Small food and household-goods plants still stack cartons by hand at the end of the line. They need a collaborative palletizing robot arm that takes cartons from an infeed conveyor and builds a full pallet beside it, while people walk past without a fence. Aisles are narrow and the halls are dusty. The plant has a concrete floor that takes M10 anchors. It buys complete machines from a catalogue and moves them between lines, so the arm and its tool must also fit stands and tools already in use.

The maker builds packaging machinery. Its milling tables take work up to 1.2 m long, and joints are put together by hand at benches.

| Need | Target or limit |
|---|---|
| Volume | 1000 a year |
| Load at the tool face, gripper included | 12.5 kg; cartons to 9 kg |
| Reach | 1300 mm |
| Pallet | 1200 x 800 mm, 144 mm high |
| Stack | to 2.2 m above the floor |
| Cartons | 400 x 300 mm, from 250 mm high |
| Infeed | carton tops at 1.0 m, slope to 10° |
| Rate | 5 cartons a minute |
| Floor space, arm folded, without pallet | 1.9 x 1.45 m |
| Mass | 300 kg at most |
| Supply | 230 V, 1000 W; air at 6 to 7 bar, 8 mm tube |
| Compressed air fails | carton held for 4 s |
| Power fails | nothing falls; tool settles 50 mm at most |
| People nearby | assessment to ISO/TS 15066 |
| Arm's protection | IP54 |
| Tool face | ISO 9409-1-50-4-M6 |
| Arm's mounting | four M8 on a 170 mm circle |
| Works cost | under €20,000 |

---

**What the pallet asks of the arm**

1. **Working heights.** With the gripper pointing down, the wrist centre is 205 mm above the carton's top. It must therefore work from 599 mm (first layer) to 2405 mm (top layer). With the pallet centred along the cabinet and 30 mm off it, the far corner carton lies √(548² + 780²) = 953 mm from the base axis.

2. **A rising column.** The links are 612.7 and 571.55 mm, 1184 mm when straight. A fixed pedestal at the best middle height would need √(903² + 817²) = 1218 mm, so it fails. A gantry would have to span pallet and infeed, outside the floor space. The arm therefore rides on a lift with 870 mm of working stroke.

3. **Lift moves between layers only.** At 75 mm/s the full stroke takes 11.6 s, too slow for every carton. With the lift 600 mm up, the arm reaches both the infeed and the top layer.

4. **A 300 mm deep cabinet.** At the lowest lift position the first layer can be reached out to 988 mm. A 400 mm cabinet would push the far corner to 995 mm. Outriggers 1370 mm apart leave 1290 mm between the foot pads for the pallet.

**Six joints from three sizes**

5. **Six axes.** Four would serve a level infeed; the slope needs the tool to tilt. One joint design in three sizes keeps tooling and spares few.

6. **Torque.** Each joint has a frameless motor and a 100:1 strain wave gear, taken at 80%.

| Joint | Needed, N m | Motor through gear | Continuous rating |
|---|---|---|---|
| Shoulder | 272 | 3.7 x 100 x 0.8 = 296 | 280 |
| Elbow | 123 | 132 | 130 |
| Wrist 1, 10° slope | about 25 | 34 | 28 |

   The load gives 12.5 x 9.81 x 1.304 = 160 N m of the shoulder's figure; the links' share is an estimate. Crossed roller bearings take the tilting moment, 80 x 120 x 16 mm in the large joints.

7. **Tubes sized for stiffness.** The upper tube is 110 x 3 mm aluminium. At its bored end 272 N m gives 272,000 / 22,190 = 12 MPa, against about 170 at yield.

8. **Pin brakes.** A spring lifts a pin between the four arms of a star on the motor shaft. Its solenoid holds with 1.3 W. A friction brake would hold without play, but the lift's own draws 13 W. If the pin comes up under an arm, the star can turn up to 90° before it is caught, 0.9° at the output.

9. **Cast housings.** Six per arm make 6000 a year. Milling tees from solid would waste most of the metal. Gravity die casting in A356 allows a sand core for the wire room and T6 treatment; the bearing seats are then bored in one chucking.

**A lift braked at its screw**

10. **Screw drive.** About 68 kg rides on the lift, 670 N. A belt hoist would fall with its belt. A 25 x 10 ball screw, driven 2:1 by a 400 W servo, gives 1.27 x 2 x 2π / 0.010 x 0.9 = 1436 N. The load turns the screw back with about 1 N m; a 3.2 N m brake sits on the screw itself, so at rest a broken belt drops nothing. On the move, the fall before the drive notices and brakes must still be worked out.

11. **One extrusion for mast and ram.** The 80 x 120 mm section has 11 mm walls for the rails and a screw port in each corner. Lengths of 1084 and 980 mm fit the milling tables. The price is a carriage spacing of only 124 mm. The shoulder's moment puts 272 / 0.124 / 2 = 1.1 kN on each carriage, and an emergency stop about 1340 / 0.124 / 2 = 5.4 kN, against 17.8 kN.

12. **Stance.** An emergency stop at full reach is estimated to overturn with 1340 N m. The weight rights it with 229 x 9.81 x 0.56 = 1258 N m. The four feet are therefore anchored.

**Holding and feeding the carton**

13. **Vacuum through foam.** Side clamps need gaps between cartons. Forty-five 14 mm holes at 0.6 bar hold 45 x 154 x 0.06 = 415 N; with nine open and a little vacuum lost, about 320 N, against 88 N for the carton. A 0.8 mm orifice over each hole limits the leak.

14. **Air reserve.** An 8 l receiver falling from 5.5 to 3.5 bar gives 16 l. The ejector uses 3 l/s, so it runs for 5 s. Its valve is open without current.

15. **Lines.** Joint wires run through the hollow shafts. Arm cable and hose climb in an energy chain; the hose continues in conduit behind the column and over the elbow, then bare round the wrist, with slack at each place.

**Making**

- Housings and elbow: five casting dies, machined and painted.
- Shafts, hubs, flanges, clamp rings: turned.
- Mast, ram, frame profiles: extruded, sawn, drilled in jigs; rail and saddle seats milled.
- Stainless panels: laser cut, flat, held in the profiles' slots without folding.
- Base plate: 20 mm steel, laser cut, closed below by a bent keel.
- Lids: moulded in PC-ABS, with draft and a slanted parting line.
- Bought: gears, motors, bearings, rails, screw, drives, control box, ejector, force sensor.

**Assembly and service**

1. Press brake hub and wave generator onto the motor shaft while both ends are open, so no bearing takes the force.
2. Mate the gear on the bench, lower it in while turning the shaft, then add roller bearing and output flange.
3. Build base, mast and electrics; slide in the ram with screw and drive; add frame, panels and bellows.
4. Join the arm from the foot upward, threading wires at each joint; close the lids.
5. Fit gripper, hoses, pendant and tower, close the rear panel, anchor the feet, test the stops.
6. For service, empty the gripper, press the emergency stop and only then pull the mains plug: the buffer would otherwise run the arm on. Shut off the air and open the receiver's drain cock. The control box itself stays shut until its capacitors are measured empty. Four screws free the rear panel. With its plugs, its earth lead and two more screws undone, the control box slides out on its rails. The arm unplugs behind the column once the bellows is let down.

**Check against the brief**

| Target | Verdict |
|---|---|
| 1000 a year | Processes chosen for it; output to be tested |
| 12.5 kg; 9 kg cartons | Joints: not yet shown. With the tool pointing down, on estimated link masses, the shoulder has only 3% over its continuous need and the elbow 6%; the links must be weighed and the sums redone. Force sensor: 500 N is enough by calculation, 50 N m not yet shown. One of 100 N and 10 N m would be overloaded by the 123 N it carries, and 28 N at the lower edge of a 250 mm carton, 0.36 m below it, would use up its moment. Load, 5 m/s² and 90 N of contact make 123 + 63 + 90 = 276 N. Contact at that edge gives 32 N m, and the load, speeding up on the 10° slope, 2.35 x 6.7 = 16 N m: 48 in all, too near 50 until the gripper is weighed. A 400 mm carton leaves only 58 N for contact; the controller must stop the arm below these forces |
| 1300 mm reach | Met, 1304 mm |
| Pallet, cartons | Met by geometry, with 35 mm to spare at the far corner; cartons under about 215 mm cannot reach the far corner of the first layer |
| 2.2 m stack | Met by geometry, √(817² + 374²) = 899 of 1184 mm with the lift 600 mm up, with the pallet at the cabinet's front |
| Infeed | Met by geometry out to about 960 mm, at the same lift height; wrist 1 must be recalculated for the tallest carton, as 250 mm ones take about 25 of its 28 N m |
| 5 a minute | To be tested with the control box held to 615 W, people walking past and dust on the scanners |
| Floor space | Met, about 1.71 x 1.28 m with the pendant's cable |
| 300 kg | Met: listed at 229 kg; a full count may reach 262 kg, to be weighed. It moves on four 80 kg castors: on an uneven floor two diagonally opposite ones may bear nearly all of it, 262 / 2 = 131 kg each, so stronger ones are needed; at their 170 mm track, feet kept just off the floor must stop it tipping |
| 230 V, 1000 W; air | Met in continuous use: 615 W arm, about 150 W lift, 60 W for the 24 V supply. At peaks the arm's supply can give 48 x 25 = 1200 W for a second, more than the mains may; so the control box draws no more than its 615 W, and the capacitors of its 48 V buffer give the other 585 J out of 6 kJ. That leaves 1000 - 615 - 60 = 325 W for the lift's own peak, 2750 x 0.075 / 0.9 = 229 W plus motor losses, which must stay under 96 W, to be measured; 8 mm inlet |
| Air fails, 4 s | Met, 5 s by calculation |
| Power fails | Lift: met from rest, 3.2 N m of brake against 1; from full speed to be tested. Arm: to be tested; from rest the brakes' play gives about 33 mm (20 from the shoulder, 11 from the elbow, the rest from wrist 1), and slip in their clutches adds to it. Carton: if the compressor stops too, only the receiver holds it, for 5 s; so the 48 V buffer runs arm and controller until it is set down. In 5 s they take at most 1200 + 4 x 615 = 3660 J, with a peak just before it 4.2 kJ of the 6; to be tested with mains and air both cut. The scanners must run on from the buffer too, and may then only slow the arm, since a stopped one would drop its carton as the air ends |
| ISO/TS 15066 | Missed until laser scanners keep people from under the carton; the rest to be tested, served by force sensor and two-channel stops |
| IP54 | To be tested; rings, gaskets and lip seals serve it. The cabinet's air slots still need a filter against the hall's dust |
| Tool face, mounting | Met: four M6 on 50 mm, spigot 63, recess 31.5, pin 6 mm; four M8 on 170 mm |
| Cost | Not costed, which is due before release; shared joints, one column extrusion, castings and flat panels serve it; scanners, buffer and a force sensor of 500 N add to it |

Trade-offs still open:

- A hose cut after the receiver drops the carton in about 0.2 s (estimate), so no path may pass over people: the carton must stay over infeed, cabinet and pallet. Safety laser scanners must stop the arm before anyone comes under the carton, which then still hangs there, so nobody may step beneath it; each stop costs time against the 5 a minute.
- Near the ends of the joint ranges, conduit and hose bend too tightly for daily work. Those poses are for setting up; the narrower working ranges must still be worked out.
- The conduit loop reaches about 500 mm behind the arm's base axis and would meet a tall stack there. The pallet must stand at the cabinet's front, and the rear stays clear; the buyer has yet to be asked for that room.
- Joints have no hard stops; the controller must keep links apart, by limits yet to be set and tested.
- The short carriage spacing costs stiffness at full lift, still to be measured; too much sway would take a shorter stroke, which leaves room for a wider spacing on the same rails.

The model below doesn't have the laser scanners yet, and its release waits for them. Two things have to be worked out: how many there must be and where, since pallet and stack hide whoever stands behind them and the floor space leaves only 190 x 170 mm; and how wide their fields must be, for which the arm's stopping time has to be measured.

design.py (build123d, millimetres) builds the pieces and their assembly, and ends with product, the parts list, where each made piece names the folder of its shop programs. Its other words: bodies: what moves as one, the first standing still; joins: how the copies of a body hold; joints: a tree, each at 0 in the pose drawn; stops: copies that meet at the end of a range; couples: gears, screws, belts and cables; springs: their two ends; order: each copy with the way it comes from, and how far; show: about six seconds of the product at work; stands: false if it is held, hung or bolted down; mounted: what a wall, door or bench holds; slings: cloth or cord fast to two bodies; yearly: how many are made in a year; spec: the ratings, loads, sizes and flows of such a product; drives: what moves each axis; tools: tool points with their payload; harnesses: wires and cables with their ends, holds and runs, cut to length. Part 1 of 6:

FILE: design.py
"""Collaborative palletizer: a six-axis arm of 1300 mm reach on a lifting column, with its cabinet and vacuum gripper."""

from dataclasses import dataclass, replace
from functools import cache
from math import cos, pi, radians, sin, sqrt, tan

from build123d import *


SHOULDER_HEIGHT, UPPER_ARM, FOREARM = 180.7, 612.7, 571.55
UPPER_ARM_OFFSET, FOREARM_OFFSET, WRIST_OFFSET = 176, 39.3, 174.15  # sideways from the base axis
WRIST_LENGTH, TOOL_LENGTH = 119.85, 116.55
SWING, LEAN, ELBOW_BEND, WRIST_PITCH, WRIST_YAW, TOOL_TURN = 16, 25.5, 140, -10, 90, 72
ELBOW_LIMIT = 166  # folded for shipping; the module alone turns 360 each way, but wrist and dress pack meet the upper arm
RATIO = 100
FOOT_LEVEL = 1250

# ---- Fits and screws
SLIP, SPIGOT_PLAY, DOWEL_PLAY, BEARING_BOND, BOND, TUBE_BOND = 0.04, 0.08, 0.2, 0.025, 0.05, 0.3  # play, on the diameter
BEARING_FIT, PRESS, TUBE_PRESS, HUB_PRESS = 0.01, 0.02, 0.04, 0.05  # interference, on the diameter
RUN_GAP = 0.5  # between faces that turn past each other
PITCH = {3: 0.5, 4: 0.7, 5: 0.8, 6: 1, 8: 1.25, 10: 1.5, 12: 1.75, 16: 2}
CLEARANCE = {3: 3.4, 4: 4.5, 5: 5.5, 6: 6.6, 8: 9, 10: 11}
COUNTERBORE = {4: 8, 5: 9.5, 6: 11, 8: 14, 10: 17}
CAP_HEAD = {3: (5.5, 2.5), 4: (7, 3), 5: (8.5, 4), 6: (10, 5), 8: (13, 6), 10: (16, 8)}  # across, key
BUTTON_HEAD = {3: (5.7, 2), 4: (7.6, 2.5), 5: (9.5, 3), 6: (10.5, 4), 8: (14, 5), 10: (17.5, 6)}
FLAT_HEAD = 2.24  # across, in diameters


@dataclass(frozen=True)
class Clamp:
    """Two flanges with sloping backs, drawn together by a split ring under the flat ring"""
    skin: float
    band: float
    flange: float
    neck: float
    tip: float
    pilot: float
    screw_radius: float

    @property
    def root(self):
        return self.tip + (self.flange - self.neck) / 2 * tan(radians(CLAMP_FLANK))


@dataclass(frozen=True)
class Socket:
    """A spigot in a lip, held by radial countersunk screws under the flat ring"""
    skin: float
    band: float
    pilot: float
    bore: float
    screws: int


CLAMP_FLANK, CLAMP_ROOT, CLAMP_GAP, CLAMP_SEAT, CLAMP_SCREW, CLAMP_POCKET = 15, "R0.6", 1.2, 7, (5, 16), 9  # its screws take 4 N m
PILOT_HEIGHT, DOWEL, DOWEL_DEPTH, FLAT_RING, RING_STRETCH = 2.5, (4, 10), 7, 1.5, 1
SOCKET_SCREW = (4, 10)
LARGE_CLAMP = Clamp(skin=149, band=15, flange=120, neck=110, tip=3, pilot=88, screw_radius=66.5)
MEDIUM_CLAMP = Clamp(skin=115, band=12, flange=88, neck=80, tip=2.85, pilot=60, screw_radius=50)
WRIST_SOCKET = Socket(skin=87, band=10, pilot=78, bore=72, screws=6)


@dataclass(frozen=True)
class Spindle:
    """Bearings, brake and encoders of a motor shaft; the large and the medium joint share them"""
    name: str
    bearing_name: str
    bearing: tuple  # bore, outside, width
    race: float  # between its rings
    end: float  # seats of the wave generator and the brake hub
    bore: float
    tube: float
    tube_bearing_name: str
    tube_bearing: tuple  # bore, outside, width
    tube_nut: tuple  # thread, pitch, across flats
    hub: float
    clutch_thread: float
    star: float  # thickness
    clutch: float  # fitted height of the disc spring
    clutch_nut: float
    pin_radius: float
    encoder: float
    plug_radius: float

    track = property(lambda s: s.encoder - 5)
    collar = property(lambda s: s.hub + 10)
    flats = property(lambda s: s.clutch_thread + 0.4)
    nut_seat = property(lambda s: BRAKE_COLLAR + s.star + CLUTCH_WASHER + s.clutch)  # up the brake hub
    nut_height = property(lambda s: NUT_TOP - s.nut_seat)
    tube_bore = property(lambda s: s.tube - 2 * TUBE_WALL)
    tube_spigot = property(lambda s: s.tube - 1)


LARGE_SPINDLE = Spindle("Large", "6805", (25, 37, 7), 28.8, end=22, bore=17, tube=16, tube_bearing_name="6702", tube_bearing=(15, 21, 4), tube_nut=(14, 1, 17),
                        hub=29, clutch_thread=26, star=2, clutch=1.5, clutch_nut=32, pin_radius=42, encoder=42, plug_radius=37)
SMALL_SPINDLE = Spindle("Small", "6803", (17, 26, 5), 19.9, end=16, bore=13, tube=12, tube_bearing_name="6700", tube_bearing=(10, 15, 4), tube_nut=(9, 0.5, 11),
                        hub=21, clutch_thread=19, star=1.5, clutch=0.8, clutch_nut=24, pin_radius=30, encoder=31, plug_radius=26)


@dataclass(frozen=True)
class Joint:
    """One size of joint. Its axis is z, the output faces down, the side port faces +x through the origin."""
    name: str
    d: float
    wall: float
    nose: float  # the housing's lower face, below the origin
    rim: float  # where the slanted rim crosses the axis
    top: float
    crown: float  # radius of the lid's edge
    lid_screws: int
    post_radius: float
    post_thread: int
    standoffs: tuple
    link: Clamp | Socket
    port: float  # mating face of the side port
    nut: float  # from here on
    seal: tuple  # shaft, outside
    roller: tuple  # bore, outside, width
    roller_circle: float
    hub_collar: tuple  # diameter, thickness
    flange_screws: tuple  # circle, count, thread, length
    gear: int  # pitch circle in tenths of an inch
    spline: tuple  # outside, width
    spline_screws: tuple
    cup: tuple  # length, boss diameter, boss thickness, bore
    cup_screws: tuple
    motor: tuple  # outside, stack, end winding, stator bore, rotor bore
    spindle: Spindle
    clutch_spring: tuple  # thickness, newtons as fitted
    nest: float = 0  # how far the rear bearing reaches into the end winding
    contacts: int = 1  # in the motor's plug, for each phase
    grommet: float = 2.8  # its bore grips the link's wires
    cooled: bool = False  # its board's power bridge lies on a shelf of the housing
    hub_notches: tuple = None  # diameter, first angle: the circular spline's screws pass the gear hub's collar

    # Heights along the axis, from the output up to the lid
    out = property(lambda j: j.nose + (j.link.band / 2 if isinstance(j.link, Clamp) else j.link.band + RUN_GAP))
    z_roller = property(lambda j: j.nut - j.nose)
    z_shoulder = property(lambda j: j.z_roller + j.roller[2])
    z_hub = property(lambda j: j.z_roller + FLANGE_PILOT)
    z_cup = property(lambda j: j.z_shoulder + j.hub_collar[1])
    z_shim = property(lambda j: j.z_cup - FRICTION_SHIM)
    z_shield = property(lambda j: j.z_cup + j.cup[0])
    z_spline = property(lambda j: j.z_shield - j.spline[1])
    z_deck = property(lambda j: j.z_shield + SHIELD)
    z_front = property(lambda j: j.z_shield + SHIELD_LIP)
    z_stack = property(lambda j: j.z_front + j.spindle.bearing[2] + ROTOR_COLLAR + RUN_GAP)
    z_winding = property(lambda j: j.z_stack + j.motor[1])
    z_rear = property(lambda j: j.z_winding + j.motor[2] + 1 - j.nest)
    z_spring = property(lambda j: j.z_rear + j.spindle.bearing[2])
    z_can = property(lambda j: j.z_spring + PRELOAD_SPRING + CAN_LIP)
    z_star = property(lambda j: j.z_can + RUN_GAP + BRAKE_COLLAR)
    z_encoder = property(lambda j: j.z_star + CLUTCH_ROOM)
    z_brake_hub = property(lambda j: j.z_can + RUN_GAP)
    z_tail = property(lambda j: j.z_brake_hub + HUB_BORE)
    z_board = property(lambda j: j.z_encoder + ENCODER_RING + RUN_GAP + READ_HEAD[2])
    z_land = property(lambda j: j.z_board - PAD_GAP)
    z_output_encoder = property(lambda j: j.z_board + BOARD + READ_HEAD[2] + RUN_GAP)
    z_plate = property(lambda j: j.z_board + BOARD + j.standoffs[0])
    z_lid_boss = property(lambda j: j.z_plate + COVER_PLATE + j.standoffs[1])
    spline_thread = property(lambda j: j.spline_screws[3] - j.spline[1] - SHIELD + 1.5)
    nut_thread = property(lambda j: j.roller[1] + 2)
    board_radius = property(lambda j: j.d / 2 - j.wall - 0.6)
    lead_radius = property(lambda j: (j.motor[0] + j.motor[3]) / 4)


SLANT, LID_WALL, LID_DRAFT, BEAD, GASKET, GASKET_GAP = 20, 2.4, 1.5, (2.5, 4), 3, 2
# Inside the joints
FLANGE_PILOT, NUT_PITCH, NUT_RELIEF, PORT_WALL, CASE_WALL = 3, 1, 2, 6, 4.5
SHIELD, SHIELD_LIP, ROTOR_COLLAR, STATOR_RIM, AIR_GAP, SHAFT_FLAT = 4, 2, 1, 1.5, 0.6, 0.5
PRELOAD_SPRING, CAN_LIP, BRAKE_COLLAR, CLUTCH_ROOM, CLUTCH_PITCH, CLUTCH_TRAVEL = 0.6, 1.9, 1.5, 4.3, 0.5, 0.35
CLUTCH_WASHER, CLUTCH_RELIEF, HUB_BORE, HUB_WEB, TUBE_NUT = 0.8, 0.9, 6.6, 0.7, 2
FRICTION_SHIM, FLANGE_DRAW = 0.2, 0.2  # the flange stands this far off the hub, so that the two clamp the roller bearing
SQUEEZE = 0.2  # a wave washer is drawn this far into what it presses
STAR_ARMS, STAR_ARM, BRAKE_PIN, PIN_STEM, PIN_GUIDE, PIN_POCKET, BRAKE_STROKE = 4, 5, 6, 2, 7.6, (4, 6.5), 2.5
PIN_SPRING = (0.25, 3.6, 10, 15)  # wire, outside, coils, free length: 0.8 N released, 0.55 N caught
SOLENOID, PLUNGER, PUSH_ROD, SOLENOID_POLE = (16, 17), (7, 8), (3, 2.5), 5
ENCODER_RING, READ_HEAD, BOARD, COVER_PLATE, TUBE_WALL = 3, (6, 9, 2.5), 1.6, 1.5, 2.5
NUT_TOP = BRAKE_COLLAR + CLUTCH_ROOM + ENCODER_RING
PORT_PLUG_ANGLE, MOTOR_PLUG_ANGLE, TUBE_PLUG_ANGLE, BRAKE_ANGLE, READ_HEAD_ANGLE = 0, 112, 180, 240, 300
LEAD_WINDOW, BOARD_NOTCH, PLUG_WINDOW, PLATE_HOLE = 12, (12, 6), {1: 20, 2: 28}, 10
SHELF, SHELF_ANGLE, LAND = (48, 4, 6), 60, 1.5  # inner radius, thickness there and at the wall
GAP_PAD, PAD_RADIUS, PAD_GAP = (16, 40, 1.5), 57, 1.2

LARGE = Joint("Large", d=150, wall=5, nose=80, rim=53, top=93, crown=14, lid_screws=6, post_radius=63, post_thread=4, standoffs=(12, 8),
              link=LARGE_CLAMP, port=88.5, nut=8, seal=(90, 104), roller=(80, 120, 16), roller_circle=99, hub_collar=(90, 4),
              flange_screws=(64, 8, 6, 25), gear=32, spline=(110, 14), spline_screws=(100, 12, 5, 30), cup=(38, 52, 7, 26),
              cup_screws=(40, 8, 5, 20), motor=(85, 36, 5.5, 63, 51), spindle=LARGE_SPINDLE, clutch_spring=(1.25, 1020), contacts=2, grommet=4, cooled=True)
MEDIUM = Joint("Medium", d=116, wall=4, nose=65, rim=40, top=75, crown=12, lid_screws=4, post_radius=48.5, post_thread=3, standoffs=(10, 6),
               link=MEDIUM_CLAMP, port=66, nut=7, seal=(78, 88), roller=(70, 100, 13), roller_circle=84, hub_collar=(78, 3),
               flange_screws=(46, 8, 5, 20), gear=25, spline=(85, 10), spline_screws=(77, 12, 4, 25), cup=(32, 40, 5, 20),
               cup_screws=(30, 8, 4, 12), motor=(70, 24, 5, 51, 40), spindle=LARGE_SPINDLE, clutch_spring=(0.8, 490), nest=5, hub_notches=(8, 5))
SMALL = Joint("Small", d=88, wall=3.5, nose=55, rim=30.5, top=57, crown=9, lid_screws=3, post_radius=36, post_thread=3, standoffs=(10, 6),
              link=WRIST_SOCKET, port=WRIST_LENGTH - 65.5, nut=6, seal=(58, 68), roller=(50, 80, 13), roller_circle=64, hub_collar=(56, 2.5),
              flange_screws=(40, 6, 4, 16), gear=20, spline=(70, 6), spline_screws=(62, 12, 3, 16), cup=(16, 32, 3, 16),
              cup_screws=(24, 8, 3, 10), motor=(50, 14, 4, 35, 26), spindle=SMALL_SPINDLE, clutch_spring=(0.5, 125))
SMALL_LONG = replace(SMALL, port=WRIST_OFFSET - FOREARM_OFFSET - SMALL.out)  # wrist 2 has the longer side port

# ---- Foot: four M8 on a 170 circle, a hole and a slot for 8 mm pins
FOOT_D, FOOT_SKIRT, FOOT_CONE_TOP, FOOT_CIRCLE, FOOT_BOLT_SEAT = 190, 22, 81, 170, 16
FOOT_HEIGHT = SHOULDER_HEIGHT - LARGE.out
FOOT_HOLLOW, FOOT_NOTCH, FOOT_PIN, FOOT_SLOT = (128, 74), (12, 10), (8, 16), (11, 10)
SCALLOP_RADIUS, SCALLOP_ANGLE = 8.5, 110
FOOT_LOBES = ((71, 17, 24), (68, 12, 48))  # circle of their centres, radius, depth
FOOT_LOBE_ANGLE, FOOT_LOBE_SWEEP = 22, 40
FOOT_SPARE_THREADS, FOOT_SPARE_Y, GLAND_TAG, TAG_SCREW_CIRCLE, TAG_SCREW_ANGLE = (42, 24), 26, (20.5, 40, 1), 33, 30

# ---- Tubes and elbow
UPPER_TUBE, FOREARM_TUBE, TUBE_LAP, END_WALL = (110, 3), (85, 2.5), 30, 3.5
TUBE_BORING = 1  # the ends of the tubes are bored this much wider, so that the glue line is even
SHOULDER_FLARE, UPPER_FLARE, FOREARM_FLARE, WRIST_FLARE = 28, 8, 22, 6
FLARE_BLENDS = {SHOULDER_FLARE: (5, 10), UPPER_FLARE: (2, 3), FOREARM_FLARE: (4, 8), WRIST_FLARE: (1.5, 2)}  # the cone ends this far from the tube, in this radius
ELBOW_LEG = UPPER_ARM_OFFSET - FOREARM_OFFSET - MEDIUM.out
ELBOW_RADIUS = ELBOW_LEG - MEDIUM_CLAMP.band / 2
UPPER_TUBE_START = LARGE.port + LARGE_CLAMP.band / 2 + SHOULDER_FLARE
UPPER_TUBE_LENGTH = UPPER_ARM - UPPER_TUBE_START - MEDIUM.port - MEDIUM_CLAMP.band / 2 - UPPER_FLARE
FOREARM_TUBE_START = ELBOW_LEG + MEDIUM_CLAMP.band / 2 + FOREARM_FLARE
FOREARM_TUBE_LENGTH = FOREARM - FOREARM_TUBE_START - SMALL.port - WRIST_SOCKET.band - RUN_GAP - WRIST_FLARE

# ---- Tool flange, ISO 9409-1-50-4-M6
TOOL_D, TOOL_SPIGOT, TOOL_RECESS, TOOL_CIRCLE, TOOL_PIN = 90, (63, 6.5), (31.5, 6), 50, (6, 12)
TOOL_BASE, TOOL_WEB, TOOL_BORE, TOOL_SOCKET_LEVEL, TOOL_SOCKET_ANGLE = 12.5, 7, 82, 32, 135
SENSOR_FLANGE, SENSOR_HUB, SENSOR_CIRCLES = (76, 5), (46, 18), (66, 34)
SENSOR_GAP, SENSOR_SEAL = 0.7, (83, 89, 1)  # between flange and sensor base; the seal's bore, outside and free thickness
TOOL_BACK = TOOL_LENGTH - SMALL.out - TOOL_BASE
TOOL_FLOOR = TOOL_BACK - SENSOR_HUB[1]

# ---- Gripper and dress pack
GRIPPER, GRIPPER_CORNER, ADAPTER, GRIPPER_COVER, GRIPPER_BODY, FOAM = (230, 130), 6, 45, 6, 17, 20
PIN_SLOT = (8, TOOL_PIN[0] + SLIP, 7)  # long, wide, deep
GRIPPER_RIM, GRIPPER_FLOOR, SUCTION_GRID, SUCTION_PITCH, FOAM_HOLE, ORIFICE = 15, 4, (9, 5), 22, 14, 0.8
GRIPPER_SCREW_INSET, SEAL_INSET, SEAL_CORNER, O_RING, O_RING_GROOVE, VACUUM_PORT = 5.5, 11.5, 12.5, 2, (3, 1.5), 12
EJECTOR, EJECTOR_X, EJECTOR_SCREWS = (34, 84, 30), 62, (22, 56)
HOSE_CLAMP_WIDTH, HOSE_CLAMP_WALL, HOSE_CLAMP_EAR, HOSE_CLAMP_GAP = 20, 8, (30, 12), 2
UPPER_CLAMP_AT, FOREARM_CLAMP_AT, CONDUIT, CONDUIT_AT, HOSE = 405, 422, 25, (106, -80), 8
HOLDER_HEIGHTS, HOLDER_TURNS, HOLDER_TILT = (22, 35), (8, 193), 15  # on the upper arm and on the forearm
CONDUIT_GLAND, CONDUIT_MOUTH = (32, 26), 42  # the gland's thread and height
INLET_ELBOW, INLET_RISE = (12, 18), 25  # the ejector's push-in elbow

# ---- Cabinet
CABINET, CABINET_X, DECK = (1410, 300), -98, 660
BAR, BAR_ROUND, BAR_WALL, BAR_CORE, PANEL, PANEL_INSET, SLOT = 40, 30, 3, 8.5, 1.5, 3, (1.7, 7)
BASE_LEVEL, BASE_PLATE, OUTRIGGER, FOOT_SPAN, CASTOR_SPAN = 75, 20, (60, 1200, 30), 1120, (1200, 170)
OUTRIGGER_SPAN = CABINET[0] - BAR  # a 1200 x 800 pallet lies between them along the cabinet, with its whole first layer in reach
FOOT_PAD, ANCHOR, ANCHOR_REACH = (80, 5), 10, 60
KEEL, KEEL_WALL, KEEL_FLAP, KEEL_SCREWS = (1080, 226, 55), 3, 206, (140, 270, 8, 2)
FLOOR = BASE_LEVEL + BASE_PLATE
BAY = (CABINET[0] - 2 * BAR, CABINET[1] - 2 * BAR, DECK - BAR - FLOOR)
BAY_LEFT, BAY_RIGHT = CABINET_X - BAY[0] / 2, CABINET_X + BAY[0] / 2
PANEL_LAP, CORNER_ROOM = SLOT[1] - 0.8, 1  # both take up the scatter of the sawn profiles
PANEL_TOP = DECK - PANEL_INSET - SLOT[0] + PANEL
CROSS_BARS, STRAP, PANEL_DEPTH = (-375, -170, 170), 3, PANEL_INSET + SLOT[0]
SERVICE_GAP, PANEL_BLOCK, BLOCK_STATIONS, INLET_SLOTS, INLET_SLOT, INLET_AT = 1, (20, 25), (-640, -215, 215, 640), 20, (105, 5), (-450, 300)
STRIPE, STRIPE_LEVEL, STRIPE_BRIDGES = (1192, 18), 464, (-578, -452, -292, -180, 60, 308, 452, 578)
LIGHT_BAR, LIGHT_LEVEL, LIGHT_SCREWS, LIGHT_SLOT = (1200, 16, 12), 604, 426, 7
DIFFUSER, DIFFUSER_LEVEL, DIFFUSER_SCREWS = (1320, 116, 3), 503, 1296
FAN, FAN_X, FAN_SCREWS = (140, 25), (CROSS_BARS[0] + CROSS_BARS[1]) / 2, 124.5
POST, POST_X, POST_TOP, POST_PORTS, POST_CORE = 45, -740, 884, 32, 18.5
POST_GROMMET = (13, 16, 13)  # bore, hole, length
PENDANT, PENDANT_TILT, PENDANT_SCREWS, PENDANT_DOWN = (231, 300, 42), 23.5, (75, 50), 85
BRACKET, BRACKET_WIDTH, BRACKET_BACK, BRACKET_BEND, BRACKET_TONGUE, BRACKET_RADIUS = 5, 70, 35, 70, 140, 6
TOWER_D, TOWER_FOOT, TOWER_STEM, TOWER_CONE, TOWER_LENSES = 50, (38, 57), (22, 53), 67, (5, 47)
STOP_COLLAR, POWER_BUTTON_Y, PENDANT_RIBS = (22, 40, 1), -52, (-70, 25, 48, 70)
PENDANT_BUMPER, PENDANT_BUMPERS = 42, (-97.5, 75)  # at its corners
PENDANT_BEZEL, SCREEN, SCREEN_X, STOP_BUTTON_X, BRACKET_CORNER, POST_CABLE_LEVEL = 12, (165, 262, 2), -18, 88, 6, 845
LEFT_GLANDS, AIR_INLET = [(-70, z) for z in (400, 310, 220, 130)], (-42, 225)  # across and up the end panels
SOCKET_Y, SOCKET_RISE = 100, 165  # the control box's left sockets: by the rear opening, this far above their glands
PANEL_CABLE, TIE_MOUNT, TIE_STATIONS, HOSE_TIE_X = 7, (19, 5), (-60, 80, 220), 340
# Earth: the control box's screw in the base plate; each wall panel's stud across it, and its screw in the base plate
BOX_EARTH, EARTH_STUD_LEVEL, STUD_FLANGE, STUD_LENGTH, RING_TERMINAL = (-180, -30), 165, 3, 13, 1
PANEL_EARTHS = {"Front panel": (500, (402, -70)), "Cable end panel": (-15, (-780, 15)), "Air end panel": (-80, (560, -80)), "Rear panel": (-640, (542, 85))}
EARTH_SCREWS = [BOX_EARTH, *(at for _, at in PANEL_EARTHS.values())]
DECK_COVER, COVER_GAP, VENT_GRID, VENT_PITCH, VENT_HOLE = 3, 1, (12, 14), 8, 6
HATCH_WINDOW, HATCH_LEDGE = 160, 12
LATCH, LATCH_BASE, LATCH_KEY, LATCH_KEY_X, LATCH_BOSS = (36, 78, 24), 8, (7, 24, 18), -4, (24, 6)
LATCH_SCREWS, LATCH_SLEEVE, LATCH_SPINDLE, LATCH_CAM, CAM_LEVEL, CAM_PLAY, LATCH_TURN = 62, 5.5, 8, (25, 12, 3), 14.8, 0.2, 90
KEEPER, KEEPER_LUG, KEEPER_GAP, KEEPER_SLOT, KEEPER_SCREWS = (44, 96, 3), (54, 24), 2, (46, 5), (-14, 54)
SCANNER_AT, SCANNER_NECK, NECK_RISE, NECK_RADIUS, NECK_SWEEP, SCANNER_HEAD = (-678, -58), (34, 38), 15, 46, 85, 44
GRIP, GRIP_START, GRIP_END, GRIP_CAP, GRIP_LEAN, GRIP_BOW = 32, 24, 70, 12, 43, (6, 14, 25)  # the bow: thick, wide, off the grip's axis
CRADLE_RIM, CRADLE_TOE = 8, (56, 16, 120)  # the toe: long, wide, its angle
CRADLE_DEPTH, CRADLE_WALL, CRADLE_PLAY, CRADLE_SCREWS = 28, 2, 0.3, (30, 48)
GUARD_X, GUARD_SWITCH, GUARD_MAGNET, GUARD_SCREWS, GUARD_LEVEL = -90, (88, 13, 26), (88, 16, 7), 60, 600

# ---- Lifting column
BELLOWS, PLEAT_DEPTH, PLEATS, BELLOWS_COLLAR, CUFF, TOP_PLATE = (290, 250), 28, 28, 30, 14, 20
DECK_OPENING, OPENING_CORNER, EDGE_TRIM = (250, 180), 15, (1.5, 5)
LIFT_STROKE = (-10, 860)  # at its lowest the top plate leaves 25.5 over mast and rails, more than a finger needs
SWITCH_AFTER, BUFFER_AFTER, RAIL_AFTER = 2, 5, 12  # past each end of the stroke: the limit switch trips, the buffer is met, the rail ends
LIFT_RANGE = (LIFT_STROKE[0] - BUFFER_AFTER, LIFT_STROKE[1] + BUFFER_AFTER)
COLUMN, COLUMN_WALL, COLUMN_PORTS, RAIL_SEAT, SADDLE_SEAT = (80, 120), (11, 5), (56, 96), 2, 1
MAST_X, MAST_LENGTH, RAM_LENGTH, STOP_PLATE, STOP_TONGUE = -70, 1084, 980, 10, (26, 28)
GUSSET, GUSSET_TIP, GUSSET_LEVELS, GUSSET_FEET, GUSSET_TOOLING = (95, 500, 15), 25, (60, 260, 460), (35, 75), ((55, 80), (20, 380))
RAIL, RAIL_SPAN, RAIL_PITCH, RAIL_SCREWS, RAIL_LEVEL = (20, 17.5, 1096), 76, 60, 18, FLOOR + 2
CARRIAGE, CARRIAGE_SCREWS = (44, 30, 78), (36, 32)
CARRIAGE_SPAN = RAIL[2] - (LIFT_STROKE[1] - LIFT_STROKE[0]) - 2 * RAIL_AFTER - CARRIAGE[2]
CARRIAGE_LEVEL = RAIL_LEVEL + (RAIL[2] - sum(LIFT_STROKE)) / 2  # between the two pairs
BUFFER, BUFFER_STUD, BUFFER_X = (20, 15), 8, -16
STRIKER, STRIKER_PITCH = (20, MAST_LENGTH - 2 * BUFFER[1] - (LIFT_RANGE[1] - LIFT_RANGE[0])), 46
FLAG, FLAG_LEVEL, FLAG_SCREWS, LIMIT_SWITCH, LIMIT_SCREWS, SENSING_GAP = (110, 20, 12), 275, 20, (40, 26, 12), 16, 2
LIMIT_SETBACK, FLAG_RELIEF = 15, (25, 2)  # the switches stand back from the rails, where they don't sense the passing carriages
SADDLE, SADDLE_SCREWS, SADDLE_RIB_SCREWS, SADDLE_SCREW_SPAN = (350, 120, 12), (250, 330), (138, 180), 60
SADDLE_LEVEL = FLOOR + BUFFER[1] - LIFT_RANGE[0]
RAM_X = MAST_X + COLUMN[0] - RAIL_SEAT + CARRIAGE[1] + SADDLE[2] - SADDLE_SEAT
RAM_LEVEL = FOOT_LEVEL - TOP_PLATE - RAM_LENGTH
NUT_PLATE, BALL_SCREW, BALL_NUT, BALL_NUT_CIRCLE, LEAD = 15, (25, 1000), (40, 85, 62, 12), 51, 10
BRIDGE, BRIDGE_X, BRIDGE_SPACER, BRIDGE_SCREWS = (250, 190, 12), 138, 65, ((-107, -83), (-107, 83), (112, -83), (112, 30))
BRIDGE_TOP = FLOOR + BRIDGE_SPACER + BRIDGE[2]
SUPPORT, SUPPORT_CIRCLE, SERVO, SERVO_CIRCLE = (52, 15, 40), 50, (60, 155, 50), 70  # square, height, pilot
SUPPORT_PILOT, JOURNAL, LOCK_NUT, SERVO_FLANGE, SERVO_JOURNAL, KEY = 17, 15, (22, 8), 8, 17, {12: 4, 14: 5}
SCREW_BRAKE, SCREW_BRAKE_HUB, SCREW_BRAKE_CIRCLE, SCREW_BRAKE_SPACER = (71, 19), 24, 61, 14
MOTOR_PLATE, MOTOR_PLATE_SCREWS, MOTOR_HANGER, BELT_TAKE_UP = (122, 76, 8), (104, 56), 25, 12
SERVO_LEVEL = FLOOR + BRIDGE_SPACER - MOTOR_HANGER
BELT_PITCH, BELT_WIDTH, PULLEY_TEETH, PULLEY_BORES, BELT_CENTRES, PULLEY_LEVEL, END_WASHER = 5, 15, (40, 20), (12, 14), 124, 104, (5.3, 20, 1.5)
HOSE_CLIP_LEVELS, HOSE_CLIP_Y, FLOOR_CLIPS, CLIP_REACH, CLIP_STRAP = (330, 560, 790), 26, ((-20, 87), (280, 87)), 14, 1.6
CABLE_CLIPS = ((0, 300), (-COLUMN_PORTS[0] / 2, 480), (-COLUMN_PORTS[0] / 2, 640), (-COLUMN_PORTS[0] / 2, 900))  # across and up the ram's rear face
ARM_CABLE, COUPLING_AT, CABLE_WINDOW, CABLE_WINDOW_AT = 9, (0, 75, 1020), (96, 34), (-10, 38)
CHAIN, CHAIN_ROOM, CHAIN_RADIUS, CHAIN_PITCH, CHAIN_Y, CHAIN_TAB = (28, 18), (21, 13), 75, 30, 60, (48, 2)  # wide, high
CHAIN_ENDS, CHAIN_SCREWS, CHAIN_SCREW_Y = (290, 555), (8, 20, 37), 6  # the last pivots, on the ram and on the post; two screws for the bracket, one for the comb
CHAIN_COMB, COMB_TIE = (22, 4.5), 7.5
CHAIN_PLATE, CHAIN_PLATE_SCREWS, CHAIN_POST = (56, 64, 3), (30, 22), (15, 30)
CHAIN_X = RAM_X + COLUMN[0] / 2 + CHAIN_PLATE[2] + CHAIN[1] / 2 + CHAIN_RADIUS  # the middle of its bend
CHAIN_LEVEL = CHAIN_ENDS[1] - LIFT_RANGE[1] / 2
CHAIN_POST_X = CHAIN_X + CHAIN_RADIUS + (CHAIN[1] + CHAIN_POST[0]) / 2
CONTROL_BOX, CONTROL_BOX_X, LIFT_DRIVE, LIFT_DRIVE_AT, DRIVE_FLANGE, DRIVE_SCREWS = (460, 254, 449), -465, (170, 50, 160), (478, 35), (80, 3), (110, 66)
CONTROL_BOX_FEET, BOX_RAIL, BOX_SPACER, BOX_SPACERS, OUTRIGGER_SCREWS = (400, 120), (61, 214, 5), 45, (484, 190), 60
BOX_DOOR, BOX_LOCK, BOX_HINGE, BOX_GRILLE, BOX_GRILLE_AT = (8, 6), (28, 4), (10, 40, 300), (130, 6, 9), (-10, 270)  # the door's inset and depth
SHOULDER_SCREW = ((6, 9), (8, 5.1), (13, 3.1))  # diameter and length of thread, shoulder and head: DIN 923
SUPPLY, SUPPLY_AT, SUPPLY_SCREWS = (100, 40, 90), (485, -35), 116
BASE_WINDOW, BASE_WINDOW_PITCH, BASE_WINDOWS = 90, 125, 3
RECEIVER, RECEIVER_AT, RECEIVER_SCREWS, RECEIVER_FOOT, RECEIVER_BOSS = (200, 310, 70), (-20, 460), (80, 130), (110, 30, 8), 24  # across and up the end panel
RECEIVER_INLET, DRAIN, GAUGE_PORT_LEVEL, PRESSURE_SWITCH = (0, -22), 10, -70, (24, 45)

UP, DOWN = (Align.CENTER, Align.CENTER, Align.MIN), (Align.CENTER, Align.CENTER, Align.MAX)
FLIP = Rot(180, 0, 0)


# ---------------------------------------------------------------- features
def profile(*corners, plane=Plane.XZ):
    """Half section of a turned shape from (diameter, height) corners; "C0.5" chamfers a corner and "R3" rounds it."""
    with BuildSketch(plane) as section:
        with BuildLine():
            Polyline([(c[0] / 2, c[1]) for c in corners], close=True)
        make_face()
        for d, z, callout in (c for c in corners if len(c) == 3):
            corner = section.vertices().sort_by_distance((d / 2, z, 0))[0]
            (chamfer if callout[0] == "C" else fillet)(corner, float(callout[1:]))
    return section.sketch


@dataclass
class Holes:
    """Like holes; each place lies on the face, with z out of the metal. A tapped hole's depth is its thread's."""
    places: list
    d: float
    depth: float
    kind: str = "drill"  # or "tap", "ream"
    through: bool = False
    counterbore: tuple = None
    countersink: float = 0
    fine: float = 0

    pitch = property(lambda h: h.fine or PITCH[h.d])
    drill_depth = property(lambda h: h.depth + (0 if h.through or h.kind == "drill" else 2.5 * h.pitch if h.kind == "tap" else 0.6))
    drill_d = property(lambda h: h.d - (h.pitch if h.kind == "tap" else 0.1 if h.kind == "ream" else 0))


def tapped(places, d, depth, through=False, **more):
    return Holes(places, d, depth, "tap", through, **more)


def clear(places, d, depth, sunk=0, **more):
    return Holes(places, CLEARANCE[d], depth, through=True, counterbore=(COUNTERBORE[d], sunk) if sunk else None, **more)


def drill(sets):
    """Cuts the holes into the part that is being built."""
    for h in sets:
        with Locations(*h.places):
            Cylinder(h.d / 2, h.depth, align=DOWN, mode=Mode.SUBTRACT)
            if h.drill_depth > h.depth:
                Cylinder(h.drill_d / 2, h.drill_depth, align=DOWN, mode=Mode.SUBTRACT)
            if h.counterbore:
                Cylinder(h.counterbore[0] / 2, h.counterbore[1], align=DOWN, mode=Mode.SUBTRACT)
            if h.countersink:
                Cone(h.d / 4, h.countersink / 2, h.countersink / 2 - h.d / 4, align=DOWN, mode=Mode.SUBTRACT)


def circle_of(d, count, z=0, start=0, turn=Location()):
    return [Rot(0, 0, start + k * 360 / count) * Pos(d / 2, 0, z) * turn for k in range(count)]


def radial(d, count, z, start=0):
    return circle_of(d, count, z, start, Rot(0, 90, 0))


def corners_of(dx, dy, z=0, x=0, y=0, turn=Location()):
    return [Pos(x + i * dx / 2, y + k * dy / 2, z) * turn for i in ((-1, 1) if dx else (0,)) for k in ((-1, 1) if dy else (0,))]


def make_ring(bore, outside, height):
    with BuildPart() as ring:
        Cylinder(outside / 2, height, align=UP)
        Hole(bore / 2)
    return ring.part


# ---------------------------------------------------------------- connections between the links
def port_frame(j):
    """The mating face of the side port, z outward."""
    return Pos(j.port, 0, 0) * Rot(0, 90, 0)


def skin_setback(link):
    """Where the visible skin ends, behind the mating face."""
    return link.band / 2 if isinstance(link, Clamp) else -RUN_GAP


def ring_seat(link):
    return link.skin + 1 - 2 * FLAT_RING


def female_end(link):
    """Corners from the pilot bore outward to the skin's end face."""
    if isinstance(link, Clamp):
        return [(link.pilot, 0, "C0.5"), (link.flange, 0), (link.flange, -link.tip), (link.neck, -link.root, CLAMP_ROOT), (link.neck, -link.band / 2)]
    return [(link.bore, 0), (link.pilot, 0), (link.pilot, link.band, "C0.5"), (ring_seat(link), link.band), (ring_seat(link), RUN_GAP)]


def male_end(link):
    """Corners from the pilot's tip outward to the neck."""
    if isinstance(link, Clamp):
        return [(link.pilot - SPIGOT_PLAY, -PILOT_HEIGHT, "C0.5"), (link.pilot - SPIGOT_PLAY, 0), (link.flange, 0), (link.flange, link.tip), (link.neck, link.root, CLAMP_ROOT)]
    return [(link.pilot - SPIGOT_PLAY, 0, "C0.8")]


def dowel_place(link):
    return Pos((link.pilot + link.neck) / 4, 0, 0)


def socket_screws(link, d):
    return radial(d, link.screws, (link.band + RUN_GAP) / 2, 180 / link.screws)


def female_holes(link, at=Location()):
    if isinstance(link, Clamp):
        return Holes([at * dowel_place(link)], DOWEL[0], DOWEL_DEPTH, "ream")
    return clear([at * p for p in socket_screws(link, ring_seat(link))], SOCKET_SCREW[0], 4, countersink=8.4)


def male_holes(link, at=Location()):
    if isinstance(link, Clamp):
        return Holes([at * dowel_place(link) * FLIP], DOWEL[0] + DOWEL_PLAY, DOWEL[1] / 2 + 0.8)
    return tapped([at * p for p in socket_screws(link, link.pilot)], SOCKET_SCREW[0], 8)


def clamp_holes(link):
    d, length = CLAMP_SCREW
    on_split = [Pos(side * link.screw_radius, CLAMP_GAP / 2, 0) * Rot(90, 0, 0) for side in (1, -1)]
    return [clear(on_split[:1], d, CLAMP_SEAT), tapped(on_split[1:], d, length - CLAMP_SEAT + 1)]


def clamp_section(link):
    half, bore, floor = link.band / 2 - RUN_GAP, link.neck + 1.5, link.flange + 1.5
    flank = lambda d: link.tip + (link.flange - d) / 2 * tan(radians(CLAMP_FLANK))
    return profile((bore, -half), (ring_seat(link), -half, "C0.3"), (ring_seat(link), half, "C0.3"), (bore, half),
                   (bore, flank(bore)), (floor, flank(floor)), (floor, -flank(floor)), (bore, -flank(bore)))


def clamp_pocket(link):
    """For the screw's head; it is open to the outside."""
    with BuildSketch(Location((link.screw_radius, CLAMP_SEAT, 0), (-90, 0, 0))) as pocket:
        SlotCenterPoint((CLAMP_POCKET / 2, 0), (0, 0), CLAMP_POCKET)
    return pocket.sketch


def make_clamp_half(link):
    with BuildPart() as half:
        revolve(clamp_section(link), Axis.Z, 180)
        split(bisect_by=Plane.ZX.offset(CLAMP_GAP / 2))
        extrude(clamp_pocket(link), link.skin / 2, dir=(0, 1, 0), mode=Mode.SUBTRACT)
        drill(clamp_holes(link))
    return half.part


def make_flat_ring(link):
    return make_ring(ring_seat(link) - RING_STRETCH, ring_seat(link) + 2 * FLAT_RING, link.band - 0.4)


# ---------------------------------------------------------------- joint: housing and lid
def rim_plane(j):
    return Plane(Pos(0, 0, j.rim) * Rot(0, -SLANT, 0))


def posts(j, z, turn=Location()):
    return circle_of(2 * j.post_radius, j.lid_screws, z, 180 / j.lid_screws, turn)


def brake_place(j, z):
    return Rot(0, 0, BRAKE_ANGLE) * Pos(j.spindle.pin_radius, 0, z)


def pad_place(j):
    return Rot(0, 0, SHELF_ANGLE) * Pos(PAD_RADIUS, 0, j.z_land)


def shelf_land(j):
    """Milled with the posts' tops, so that the gap pad's squeeze is sure"""
    with BuildSketch(pad_place(j)) as land:
        RectangleRounded(*GAP_PAD[:2], 2)
    return land.sketch


def port_section(j):
    return Plane((j.port, 0, 0), x_dir=(0, 0, 1), z_dir=(0, 1, 0))


@cache
def housing_skin(j):
    """The tee as it is seen, with the blend between barrel and side port."""
    with BuildPart() as tee:
        Cylinder(j.d / 2, 2 * j.d, rotation=(0, 0, 180))
        with BuildSketch(Plane((0, 0, 0), x_dir=(0, 0, 1), z_dir=(1, 0, 0))):
            Circle(j.link.skin / 2)
        extrude(amount=j.d)
        end = j.port - skin_setback(j.link)
        fillet(tee.edges().filter_by(GeomType.BSPLINE), min(end - j.d / 2, j.nose - j.d / 2, 9) - 0.5)
        split(bisect_by=Plane.XY.offset(-j.nose))
        split(bisect_by=Plane.YZ.offset(end), keep=Keep.BOTTOM)
        split(bisect_by=rim_plane(j), keep=Keep.BOTTOM)
    return tee.part


@cache
def housing_shell(j):
    """The tee with its wire room round gear case and motor can, its ribs, and the posts that carry the board."""
    inside, can, post = j.d - 2 * j.wall, j.motor[0] + 2 * CASE_WALL, 2 * j.post_thread + 2
    case, case_top = j.spline[0] + 2 * CASE_WALL, j.z_deck + j.spline_thread + j.spline_screws[2] + 0.5
    floor = j.z_shoulder + CASE_WALL if inside - case > 10 else case_top
    with BuildPart() as room:
        with Locations((0, 0, floor - 1)):
            Cylinder(inside / 2, 2 * j.d, align=UP, rotation=(0, 0, 180))
        with BuildSketch(Plane.YZ):
            Circle(inside / 2 - 1)
        extrude(amount=j.port - skin_setback(j.link) - PORT_WALL)
        step = [(case, floor, "R2"), (case, case_top, "R3")] if floor < case_top else []
        if step:  # the floor runs on to the port's wall, so that the core has no thin fin there
            split(bisect_by=Plane.XY.offset(floor))
        revolve(profile((0, -j.nose), (j.d - 1, -j.nose), (j.d - 1, floor), *step, (can, case_top, "R2"), (can, j.z_can, "R2"), (0, j.z_can)),
                Axis.Z, mode=Mode.SUBTRACT)
        with Locations(*posts(j, floor - 2)):
            Box(inside / 2 + 1.5 - j.post_radius, post, j.z_board - floor + 2, align=(Align.MIN, Align.CENTER, Align.MIN), mode=Mode.SUBTRACT)
            Box(j.post_radius - can / 2 + 2, CASE_WALL, j.z_stack + j.motor[1] / 2 - floor + 6, align=(Align.MAX, Align.CENTER, Align.MIN), mode=Mode.SUBTRACT)
    with BuildPart() as shell:
        add(housing_skin(j))
        with Locations((0, 0, j.z_can)):
            Cylinder(can / 2 + 1, j.z_can - j.z_winding + 3, align=DOWN)
        add(room.part, mode=Mode.SUBTRACT)
        with Locations(*posts(j, floor - 2)):
            Cylinder(post / 2, j.z_board - floor + 2, align=UP)
        if j.cooled:  # from post to post; it leads the bridge's heat into the wall
            (edge, tip, root), top, sweep = SHELF, j.z_land - LAND, 360 / j.lid_screws
            revolve(profile((2 * edge, top - tip, "R1.5"), (inside + 1.6, top - root), (inside + 1.6, top), (2 * edge, top),
                            plane=Plane.XZ.rotated((0, 0, SHELF_ANGLE - sweep / 2))), Axis.Z, sweep)
            extrude(shelf_land(j), -LAND - 1)
        with Locations(brake_place(j, j.z_can)):  # the brake pin's boss
            Cylinder(BRAKE_PIN, j.z_can - case_top + 1, align=DOWN)
        if j.nest:  # cored room for the end winding, round the rear bearing's boss
            inner, outer, top = j.motor[3] - 5, j.motor[0] - 2 * STATOR_RIM, j.z_winding + j.motor[2] + 1.5
            revolve(profile((inner, j.z_stack), (outer, j.z_stack), (outer, top, "R1.5"), (inner, top, "R1.5")), Axis.Z, mode=Mode.SUBTRACT)
    return shell.part


def housing_bore(j):
    """Corners of the stepped bore, from the ring nut's thread up to the rear bearing's lip."""
    stator, seat, s = j.motor[0] + BOND, j.z_spring + PRELOAD_SPRING, j.spindle
    return [(j.nut_thread, -j.nose), (j.nut_thread, j.z_roller - NUT_RELIEF), (j.nut_thread + 0.4, j.z_roller - NUT_RELIEF), (j.nut_thread + 0.4, j.z_roller),
            (j.roller[1], j.z_roller, "C0.8"), (j.roller[1], j.z_shoulder), (j.spline[0], j.z_shoulder, "C0.5"), (j.spline[0], j.z_deck),
            (stator, j.z_deck, "C0.5"), (stator, j.z_winding), (j.motor[0] - 2 * STATOR_RIM, j.z_winding), (j.motor[0] - 2 * STATOR_RIM, j.z_rear),
            (s.bearing[1], j.z_rear, "C0.5"), (s.bearing[1], seat), (s.bearing[1] - 4, seat), (s.bearing[1] - 4, j.z_can + 1)]


def lead_window(j):
    """The motor's leads leave the can here."""
    with BuildSketch(Rot(0, 0, MOTOR_PLUG_ANGLE) * Pos(j.lead_radius, 0, j.z_winding + 2)) as window:
        SlotCenterPoint((LEAD_WINDOW / 2 - 1, 0), (0, 0), LEAD_WINDOW)
    return window.sketch


def housing_holes(j):
    circle, count, d, _ = j.spline_screws
    return [tapped(circle_of(circle, count, j.z_deck, 15, FLIP), d, j.spline_thread),
            tapped(posts(j, j.z_board), j.post_thread, 2 * j.post_thread + 1),
            Holes([brake_place(j, j.z_can)], BRAKE_PIN, PIN_GUIDE, "ream"),  # guides the brake pin and takes its blow
            female_holes(j.link, port_frame(j))]


def make_housing(j):
    end, back = female_end(j.link), -skin_setback(j.link)
    with BuildPart() as housing:
        add(housing_shell(j))
        revolve(profile((0, -j.nose), *housing_bore(j), (0, j.z_can + 1)), Axis.Z, mode=Mode.SUBTRACT)
        revolve(profile((0, back - PORT_WALL - 0.1), (end[0][0], back - PORT_WALL - 0.1), *end[:2], (end[1][0], 2), (0, 2), plane=port_section(j)), Axis.X, mode=Mode.SUBTRACT)
        revolve(profile((end[0][0], back - 2), *end, (end[-1][0], back - 2), plane=port_section(j)), Axis.X)
        extrude(lead_window(j), j.z_can - j.z_winding, dir=(0, 0, 1), mode=Mode.SUBTRACT)
        drill(housing_holes(j))
    return housing.part


def lid_dome(j, wall=0.0):
    low = j.rim - j.d / 2 * tan(radians(SLANT)) - 5
    high = j.d - 2 * (j.top - low) * tan(radians(LID_DRAFT))
    return profile((0, low), (j.d + 1 - 2 * wall, low), (high + 1 - 2 * wall, j.top - wall, f"R{j.crown - wall}"), (0, j.top - wall))


def lid_pockets(j, wall=0.0):
    """Outline of the screw pockets, which run out through the lid's edge, from above the lid."""
    with BuildSketch(Plane.XY.offset(j.top + 1)) as pockets:
        with PolarLocations(j.post_radius + 8, j.lid_screws, 180 / j.lid_screws):
            SlotCenterToCenter(16, BUTTON_HEAD[j.post_thread][0] + 1.8 + 2 * wall)
    return pockets.sketch


@cache
def lid_outside(j):
    seat = rim_plane(j).offset(GASKET_GAP)
    with BuildPart() as outside:
        with Locations((0, 0, j.rim)):
            Cone(j.d / 2 + BEAD[0] + 1, j.d / 2 + BEAD[0] - 1, 80)
        split(bisect_by=seat.offset(BEAD[1]), keep=Keep.BOTTOM)
        fillet(outside.faces().sort_by(Axis.Z)[-1].edges(), 1.5)
        revolve(lid_dome(j), Axis.Z)
        split(bisect_by=seat)
        extrude(lid_pockets(j), j.top + 1 - j.z_lid_boss - LID_WALL, dir=(0, 0, -1), taper=LID_DRAFT, mode=Mode.SUBTRACT)
    return outside.part


@cache
def lid_inside(j):
    with BuildPart() as inside:
        revolve(lid_dome(j, LID_WALL), Axis.Z)
        extrude(lid_pockets(j, 1.8), j.top + 1 - j.z_lid_boss, dir=(0, 0, -1), taper=LID_DRAFT, mode=Mode.SUBTRACT)
        with Locations(*posts(j, j.z_lid_boss + LID_WALL)):
            Cylinder(CLEARANCE[j.post_thread] / 2, LID_WALL + 1, align=DOWN)
    return inside.part


def make_lid(j):
    with BuildPart() as lid:
        add(lid_outside(j))
        add(lid_inside(j), mode=Mode.SUBTRACT)
    return lid.part


def make_lid_gasket(j):
    with BuildPart() as gasket:
        with BuildSketch():
            for r, mode in ((j.d / 2 + 0.5, Mode.ADD), (j.d / 2 - 3, Mode.SUBTRACT)):
                Ellipse(r / cos(radians(SLANT)), r, mode=mode)
        extrude(amount=GASKET)
    return gasket.part


# ---------------------------------------------------------------- joint: output, shaft, brake and board
def ring_nut_holes(j):
    return [Holes(circle_of((j.seal[1] + j.roller[1]) / 2, 4, -j.nose, turn=FLIP), 3, 2.5)]  # for the pin spanner


def make_ring_nut(j):
    """Clamps the roller bearing's outer ring and carries the output seal."""
    with BuildPart() as nut:
        revolve(profile((j.seal[0] + 2, -j.nose), (j.nut_thread, -j.nose, "C0.6"), (j.nut_thread, j.z_roller, "C0.8"), (j.seal[1], j.z_roller, "C0.5"),
                        (j.seal[1], 1 - j.nose), (j.seal[0] + 2, 1 - j.nose)), Axis.Z)
        drill(ring_nut_holes(j))
    return nut.part

def flange_face(j):
    return male_end(j.link)[0][1] - j.out


def flange_screw_seat(j):
    return j.z_hub - j.flange_screws[3] + 2 * j.flange_screws[2]


def output_flange_holes(j):
    circle, count, d, _ = j.flange_screws
    face = flange_face(j)
    return [clear(circle_of(circle, count, face, 0, FLIP), d, j.z_hub - face, flange_screw_seat(j) - face), male_holes(j.link, Pos(0, 0, -j.out))]


def make_output_flange(j):
    end = [(d, z - j.out, *callout) for d, z, *callout in male_end(j.link)]
    back, pilot, bore = -j.nose - RUN_GAP, j.roller[0] - SLIP, j.cup[3] + 8
    with BuildPart() as flange:
        revolve(profile((bore, flange_face(j), "C1.5"), *end, (end[-1][0], back), (j.seal[0], back), (j.seal[0], j.z_roller, "C0.8"), (pilot, j.z_roller),
                        (pilot, j.z_hub - FLANGE_DRAW, "C0.5"), (bore, j.z_hub - FLANGE_DRAW)), Axis.Z)
        drill(output_flange_holes(j))
    return flange.part


def gear_hub_holes(j):
    return [tapped(circle_of(circle, count, j.z_shim, start), d, j.z_shim - j.z_hub, True)
            for (circle, count, d, _), start in ((j.flange_screws, 0), (j.cup_screws, 22.5))]


def hub_notches(j):
    (circle, count, *_), (d, start) = j.spline_screws, j.hub_notches
    return Holes(circle_of(circle, count, j.z_shim, start), d, j.z_shim - j.z_hub, through=True)


def make_gear_hub(j):
    """Joins the flexspline to the roller bearing's inner ring and carries the wire tube."""
    s, collar, pilot, top = j.spindle, j.hub_collar[0], j.cup[3] - SLIP, j.z_cup + PILOT_HEIGHT
    with BuildPart() as hub:
        revolve(profile((s.tube_bore, j.z_hub, "C1"), (j.roller[0], j.z_hub, "C0.5"), (j.roller[0], j.z_shoulder), (collar, j.z_shoulder),
                        (collar, j.z_shim, "C0.5"), (pilot, j.z_shim), (pilot, top, "C0.4"), (s.tube_spigot, top, "C0.4"), (s.tube_spigot, j.z_hub + 2),
                        (s.tube_bore, j.z_hub + 2)), Axis.Z)
        drill(gear_hub_holes(j))
        if j.hub_notches:
            drill([hub_notches(j)])
    return hub.part


def tube_thread(j):
    """Where the thread for the encoder's nut begins and ends."""
    face = j.z_output_encoder + ENCODER_RING
    return face + TUBE_NUT + 0.4, face - 1


def make_wire_tube(j):
    """Keeps the wires off the motor shaft. Its top runs in a bearing in the brake hub; a nut holds the output encoder's ring on its shoulder."""
    s, low, top = j.spindle, j.z_hub + 2, tube_thread(j)[0]
    spigot, step, seat, ring = s.tube_spigot + TUBE_PRESS, j.z_cup + PILOT_HEIGHT + 1, s.tube_bearing[0] - BEARING_FIT, s.tube_nut[0]
    with BuildPart() as tube:
        revolve(profile((s.tube_bore, low, "C0.3"), (spigot, low, "C0.4"), (spigot, step), (s.tube, step), (s.tube, j.z_tail), (seat, j.z_tail),
                        (seat, j.z_output_encoder, "C0.2"), (ring, j.z_output_encoder), (ring, top, "C0.3"), (s.tube_bore, top, "C0.3")), Axis.Z)
    return tube.part


def bearing_shield_holes(j):
    circle, count, d, _ = j.spline_screws
    return [clear(circle_of(circle, count, j.z_deck, 15), d, SHIELD)]


def make_bearing_shield(j):
    """Sits without play in the circular spline's own bore, and carries the sealed front bearing, which keeps the gear's grease out of the motor."""
    _, seat, width = j.spindle.bearing
    outside, relief, top = j.spline[0] + BEARING_FIT, round(j.gear * 2.54) + 3, j.z_front + width
    with BuildPart() as shield:
        revolve(profile((seat - 4, j.z_shield + 0.8), (relief, j.z_shield + 0.8), (relief, j.z_shield), (outside, j.z_shield, "C0.3"), (outside, j.z_deck, "C0.6"),
                        (seat + 6, j.z_deck), (seat + 6, top, "C0.5"), (seat, top, "C0.5"), (seat, j.z_front), (seat - 4, j.z_front)), Axis.Z)
        drill(bearing_shield_holes(j))
    return shield.part


def make_motor_shaft(j):
    s = j.spindle
    seat, end, tail, rotor, top = s.bearing[0] + BEARING_FIT, s.end + PRESS, s.end + HUB_PRESS, j.motor[4] - BOND, j.z_tail
    shoulder, collar = s.race - 0.4, j.z_stack - ROTOR_COLLAR
    with BuildPart() as shaft:
        revolve(profile((s.bore, j.z_spline), (end, j.z_spline, "C0.3"), (end, j.z_shield), (seat, j.z_shield, "C0.2"), (seat, collar - RUN_GAP),
                        (shoulder, collar - RUN_GAP), (shoulder, collar), (j.motor[4] + 3, collar), (j.motor[4] + 3, j.z_stack), (rotor, j.z_stack),
                        (rotor, j.z_winding, "C0.5"), (shoulder, j.z_winding), (shoulder, j.z_rear), (seat, j.z_rear), (seat, j.z_can + RUN_GAP, "C0.2"),
                        (tail, j.z_can + RUN_GAP), (tail, top, "C0.3"), (s.bore, top)), Axis.Z)
        with Locations((s.end / 2 - SHAFT_FLAT, 0, j.z_spline)):  # the flat drives the wave generator
            Box(5, s.end, j.spline[1], align=(Align.MIN, Align.CENTER, Align.MIN), mode=Mode.SUBTRACT)
    return shaft.part


def hub_flats(s):
    """What is milled off the brake hub, above the star."""
    with BuildSketch(Plane.XY.offset(BRAKE_COLLAR + s.star - 0.3)) as flats:
        with PolarLocations(s.flats / 2, 2):
            Rectangle(5, s.hub, align=(Align.MIN, Align.CENTER))
    return flats.sketch


def make_brake_hub(s):
    """Pressed on until its web meets the shaft's end; the wire tube's bearing sits above the web."""
    seat, width = s.tube_bearing[1] + BEARING_BOND, s.tube_bearing[2]
    neck, floor = s.clutch_thread - 1, HUB_BORE + HUB_WEB
    with BuildPart() as hub:
        revolve(profile((s.end, 0, "C0.3"), (s.collar, 0), (s.collar, BRAKE_COLLAR), (s.hub, BRAKE_COLLAR), (s.hub, s.nut_seat, "C0.4"), (s.clutch_thread, s.nut_seat),
                        (s.clutch_thread, NUT_TOP, "C0.3"), (neck, NUT_TOP), (neck, floor + width), (seat, floor + width, "C0.3"), (seat, floor),
                        (seat - 1.5, floor), (seat - 1.5, HUB_BORE), (s.end, HUB_BORE)), Axis.Z)
        extrude(hub_flats(s), CLUTCH_ROOM, mode=Mode.SUBTRACT)
    return hub.part


def make_clutch_washer(s):
    """Keyed to the hub's flats, so that the slipping star drags neither spring nor nut."""
    with BuildSketch() as bore:
        Circle(s.hub / 2 + 0.15)
        Rectangle(s.flats + 0.2, s.collar, mode=Mode.INTERSECT)
    with BuildPart() as washer:
        Cylinder(s.collar / 2, CLUTCH_WASHER, align=UP)
        extrude(bore.sketch, CLUTCH_WASHER, mode=Mode.SUBTRACT)
    return washer.part


def make_clutch_spring(j):
    """A disc spring, as fitted."""
    s, t = j.spindle, j.clutch_spring[0]
    bore = s.hub + 0.2
    with BuildPart() as spring:
        revolve(profile((bore, s.clutch - t), (s.collar - 1.5, 0), (s.collar, 0), (s.collar, t), (bore + 1.5, s.clutch), (bore, s.clutch)), Axis.Z)
    return spring.part


def clutch_nut_holes(s):
    return [Holes(circle_of((s.clutch_thread + s.clutch_nut) / 2, 2, s.nut_height), 1.2, 1.5)]  # for the pin spanner


def make_clutch_nut(s):
    """Tightened hard onto the hub's shoulder, which sets the spring's height and that of the motor's encoder ring."""
    relief, depth = s.clutch_thread + 0.2, CLUTCH_RELIEF + CLUTCH_PITCH
    with BuildPart() as nut:
        revolve(profile((relief, 0), (s.clutch_nut, 0), (s.clutch_nut, s.nut_height, "C0.3"), (s.clutch_thread, s.nut_height),
                        (s.clutch_thread, depth), (relief, depth)), Axis.Z)
        drill(clutch_nut_holes(s))
    return nut.part


def make_brake_star(s):
    """The pin catches its arms; it slips on the hub when the unpowered arm is pushed hard."""
    with BuildPart() as star:
        with BuildSketch() as outline:
            Circle(s.hub / 2 + 6)
            with Locations(*circle_of(0, STAR_ARMS, 0, BRAKE_ANGLE + 180 / STAR_ARMS)):
                Rectangle(s.pin_radius - PIN_STEM / 2 - RUN_GAP, STAR_ARM, align=(Align.MIN, Align.CENTER))
            fillet(outline.vertices(), 1)
            Circle(s.hub / 2 + 0.15, mode=Mode.SUBTRACT)
        extrude(amount=s.star)
    return star.part


PIN_FOOT, PIN_FLOOR = 0.3 - PIN_GUIDE, -0.6 - PIN_GUIDE  # below the top of the motor's can
PIN_SPRING_LENGTH = PIN_FOOT + PIN_POCKET[1] - PIN_FLOOR


def make_brake_pin():
    """Its spring lifts its body between the star's arms. Pushed down by the solenoid, it shows them only its stem, which they clear."""
    (pocket, depth), body = PIN_POCKET, BRAKE_PIN - SLIP
    top = 2 * RUN_GAP + NUT_TOP + READ_HEAD[2] + BOARD - PUSH_ROD[1]
    with BuildPart() as pin:
        revolve(profile((0, PIN_FOOT + depth), (pocket, PIN_FOOT + depth), (pocket, PIN_FOOT), (body, PIN_FOOT, "C0.3"), (body, BRAKE_COLLAR, "C0.2"),
                        (PIN_STEM, BRAKE_COLLAR, "R0.3"), (PIN_STEM, top, "C0.2"), (0, top)), Axis.Z)
    return pin.part


def make_brake_spring():
    wire, outside, *_ = PIN_SPRING
    return make_ring(outside - 2 * wire, outside, PIN_SPRING_LENGTH)


def make_drive_board(j):
    with BuildPart() as board:
        with BuildSketch():
            Circle(j.board_radius)
            Circle(j.spindle.tube / 2 + 1, mode=Mode.SUBTRACT)
            for angle in (PORT_PLUG_ANGLE, MOTOR_PLUG_ANGLE):  # wires come up through these notches
                with PolarLocations(j.board_radius, 1, angle):
                    RectangleRounded(2 * BOARD_NOTCH[1], BOARD_NOTCH[0], 2, mode=Mode.SUBTRACT)
            with PolarLocations(j.spindle.pin_radius, 1, BRAKE_ANGLE):
                Circle(PUSH_ROD[0] / 2 + 0.5, mode=Mode.SUBTRACT)
            with Locations(*posts(j, 0)):
                Circle(j.post_thread / 2 + 0.15, mode=Mode.SUBTRACT)
        extrude(amount=BOARD)
    return board.part


def make_cover_plate(j):
    """Guards board and encoder, and carries the grommet for the wires that twist."""
    with BuildPart() as plate:
        with BuildSketch():
            Circle(j.post_radius + j.post_thread + 0.8)
            Circle(PLATE_HOLE / 2, mode=Mode.SUBTRACT)
            for angle, contacts in ((PORT_PLUG_ANGLE, 1), (MOTOR_PLUG_ANGLE, j.contacts)):
                with PolarLocations(j.spindle.plug_radius - 7, 1, angle):
                    RectangleRounded(j.d / 2, PLUG_WINDOW[contacts], 2, align=(Align.MIN, Align.CENTER), mode=Mode.SUBTRACT)
            with PolarLocations(j.spindle.plug_radius - 1, 1, TUBE_PLUG_ANGLE):
                RectangleRounded(13, PLUG_WINDOW[1], 2, mode=Mode.SUBTRACT)
            with Locations(brake_place(j, 0)):
                Circle(SOLENOID[0] / 2 + 0.2, mode=Mode.SUBTRACT)
            with Locations(*posts(j, 0)):
                Circle(CLEARANCE[j.post_thread] / 2, mode=Mode.SUBTRACT)
        extrude(amount=COVER_PLATE)
    return plate.part


# ---------------------------------------------------------------- joint: bought units
def make_circular_spline(j):
    circle, count, d, _ = j.spline_screws
    with BuildPart() as ring:
        Cylinder(j.spline[0] / 2, j.spline[1], align=UP)
        chamfer(ring.edges().filter_by(GeomType.CIRCLE), 0.5)
        Hole(j.gear * 1.27 + 0.1)
        with PolarLocations(circle / 2, count, 15):
            Hole(d / 2 + 0.25)
    return ring.part
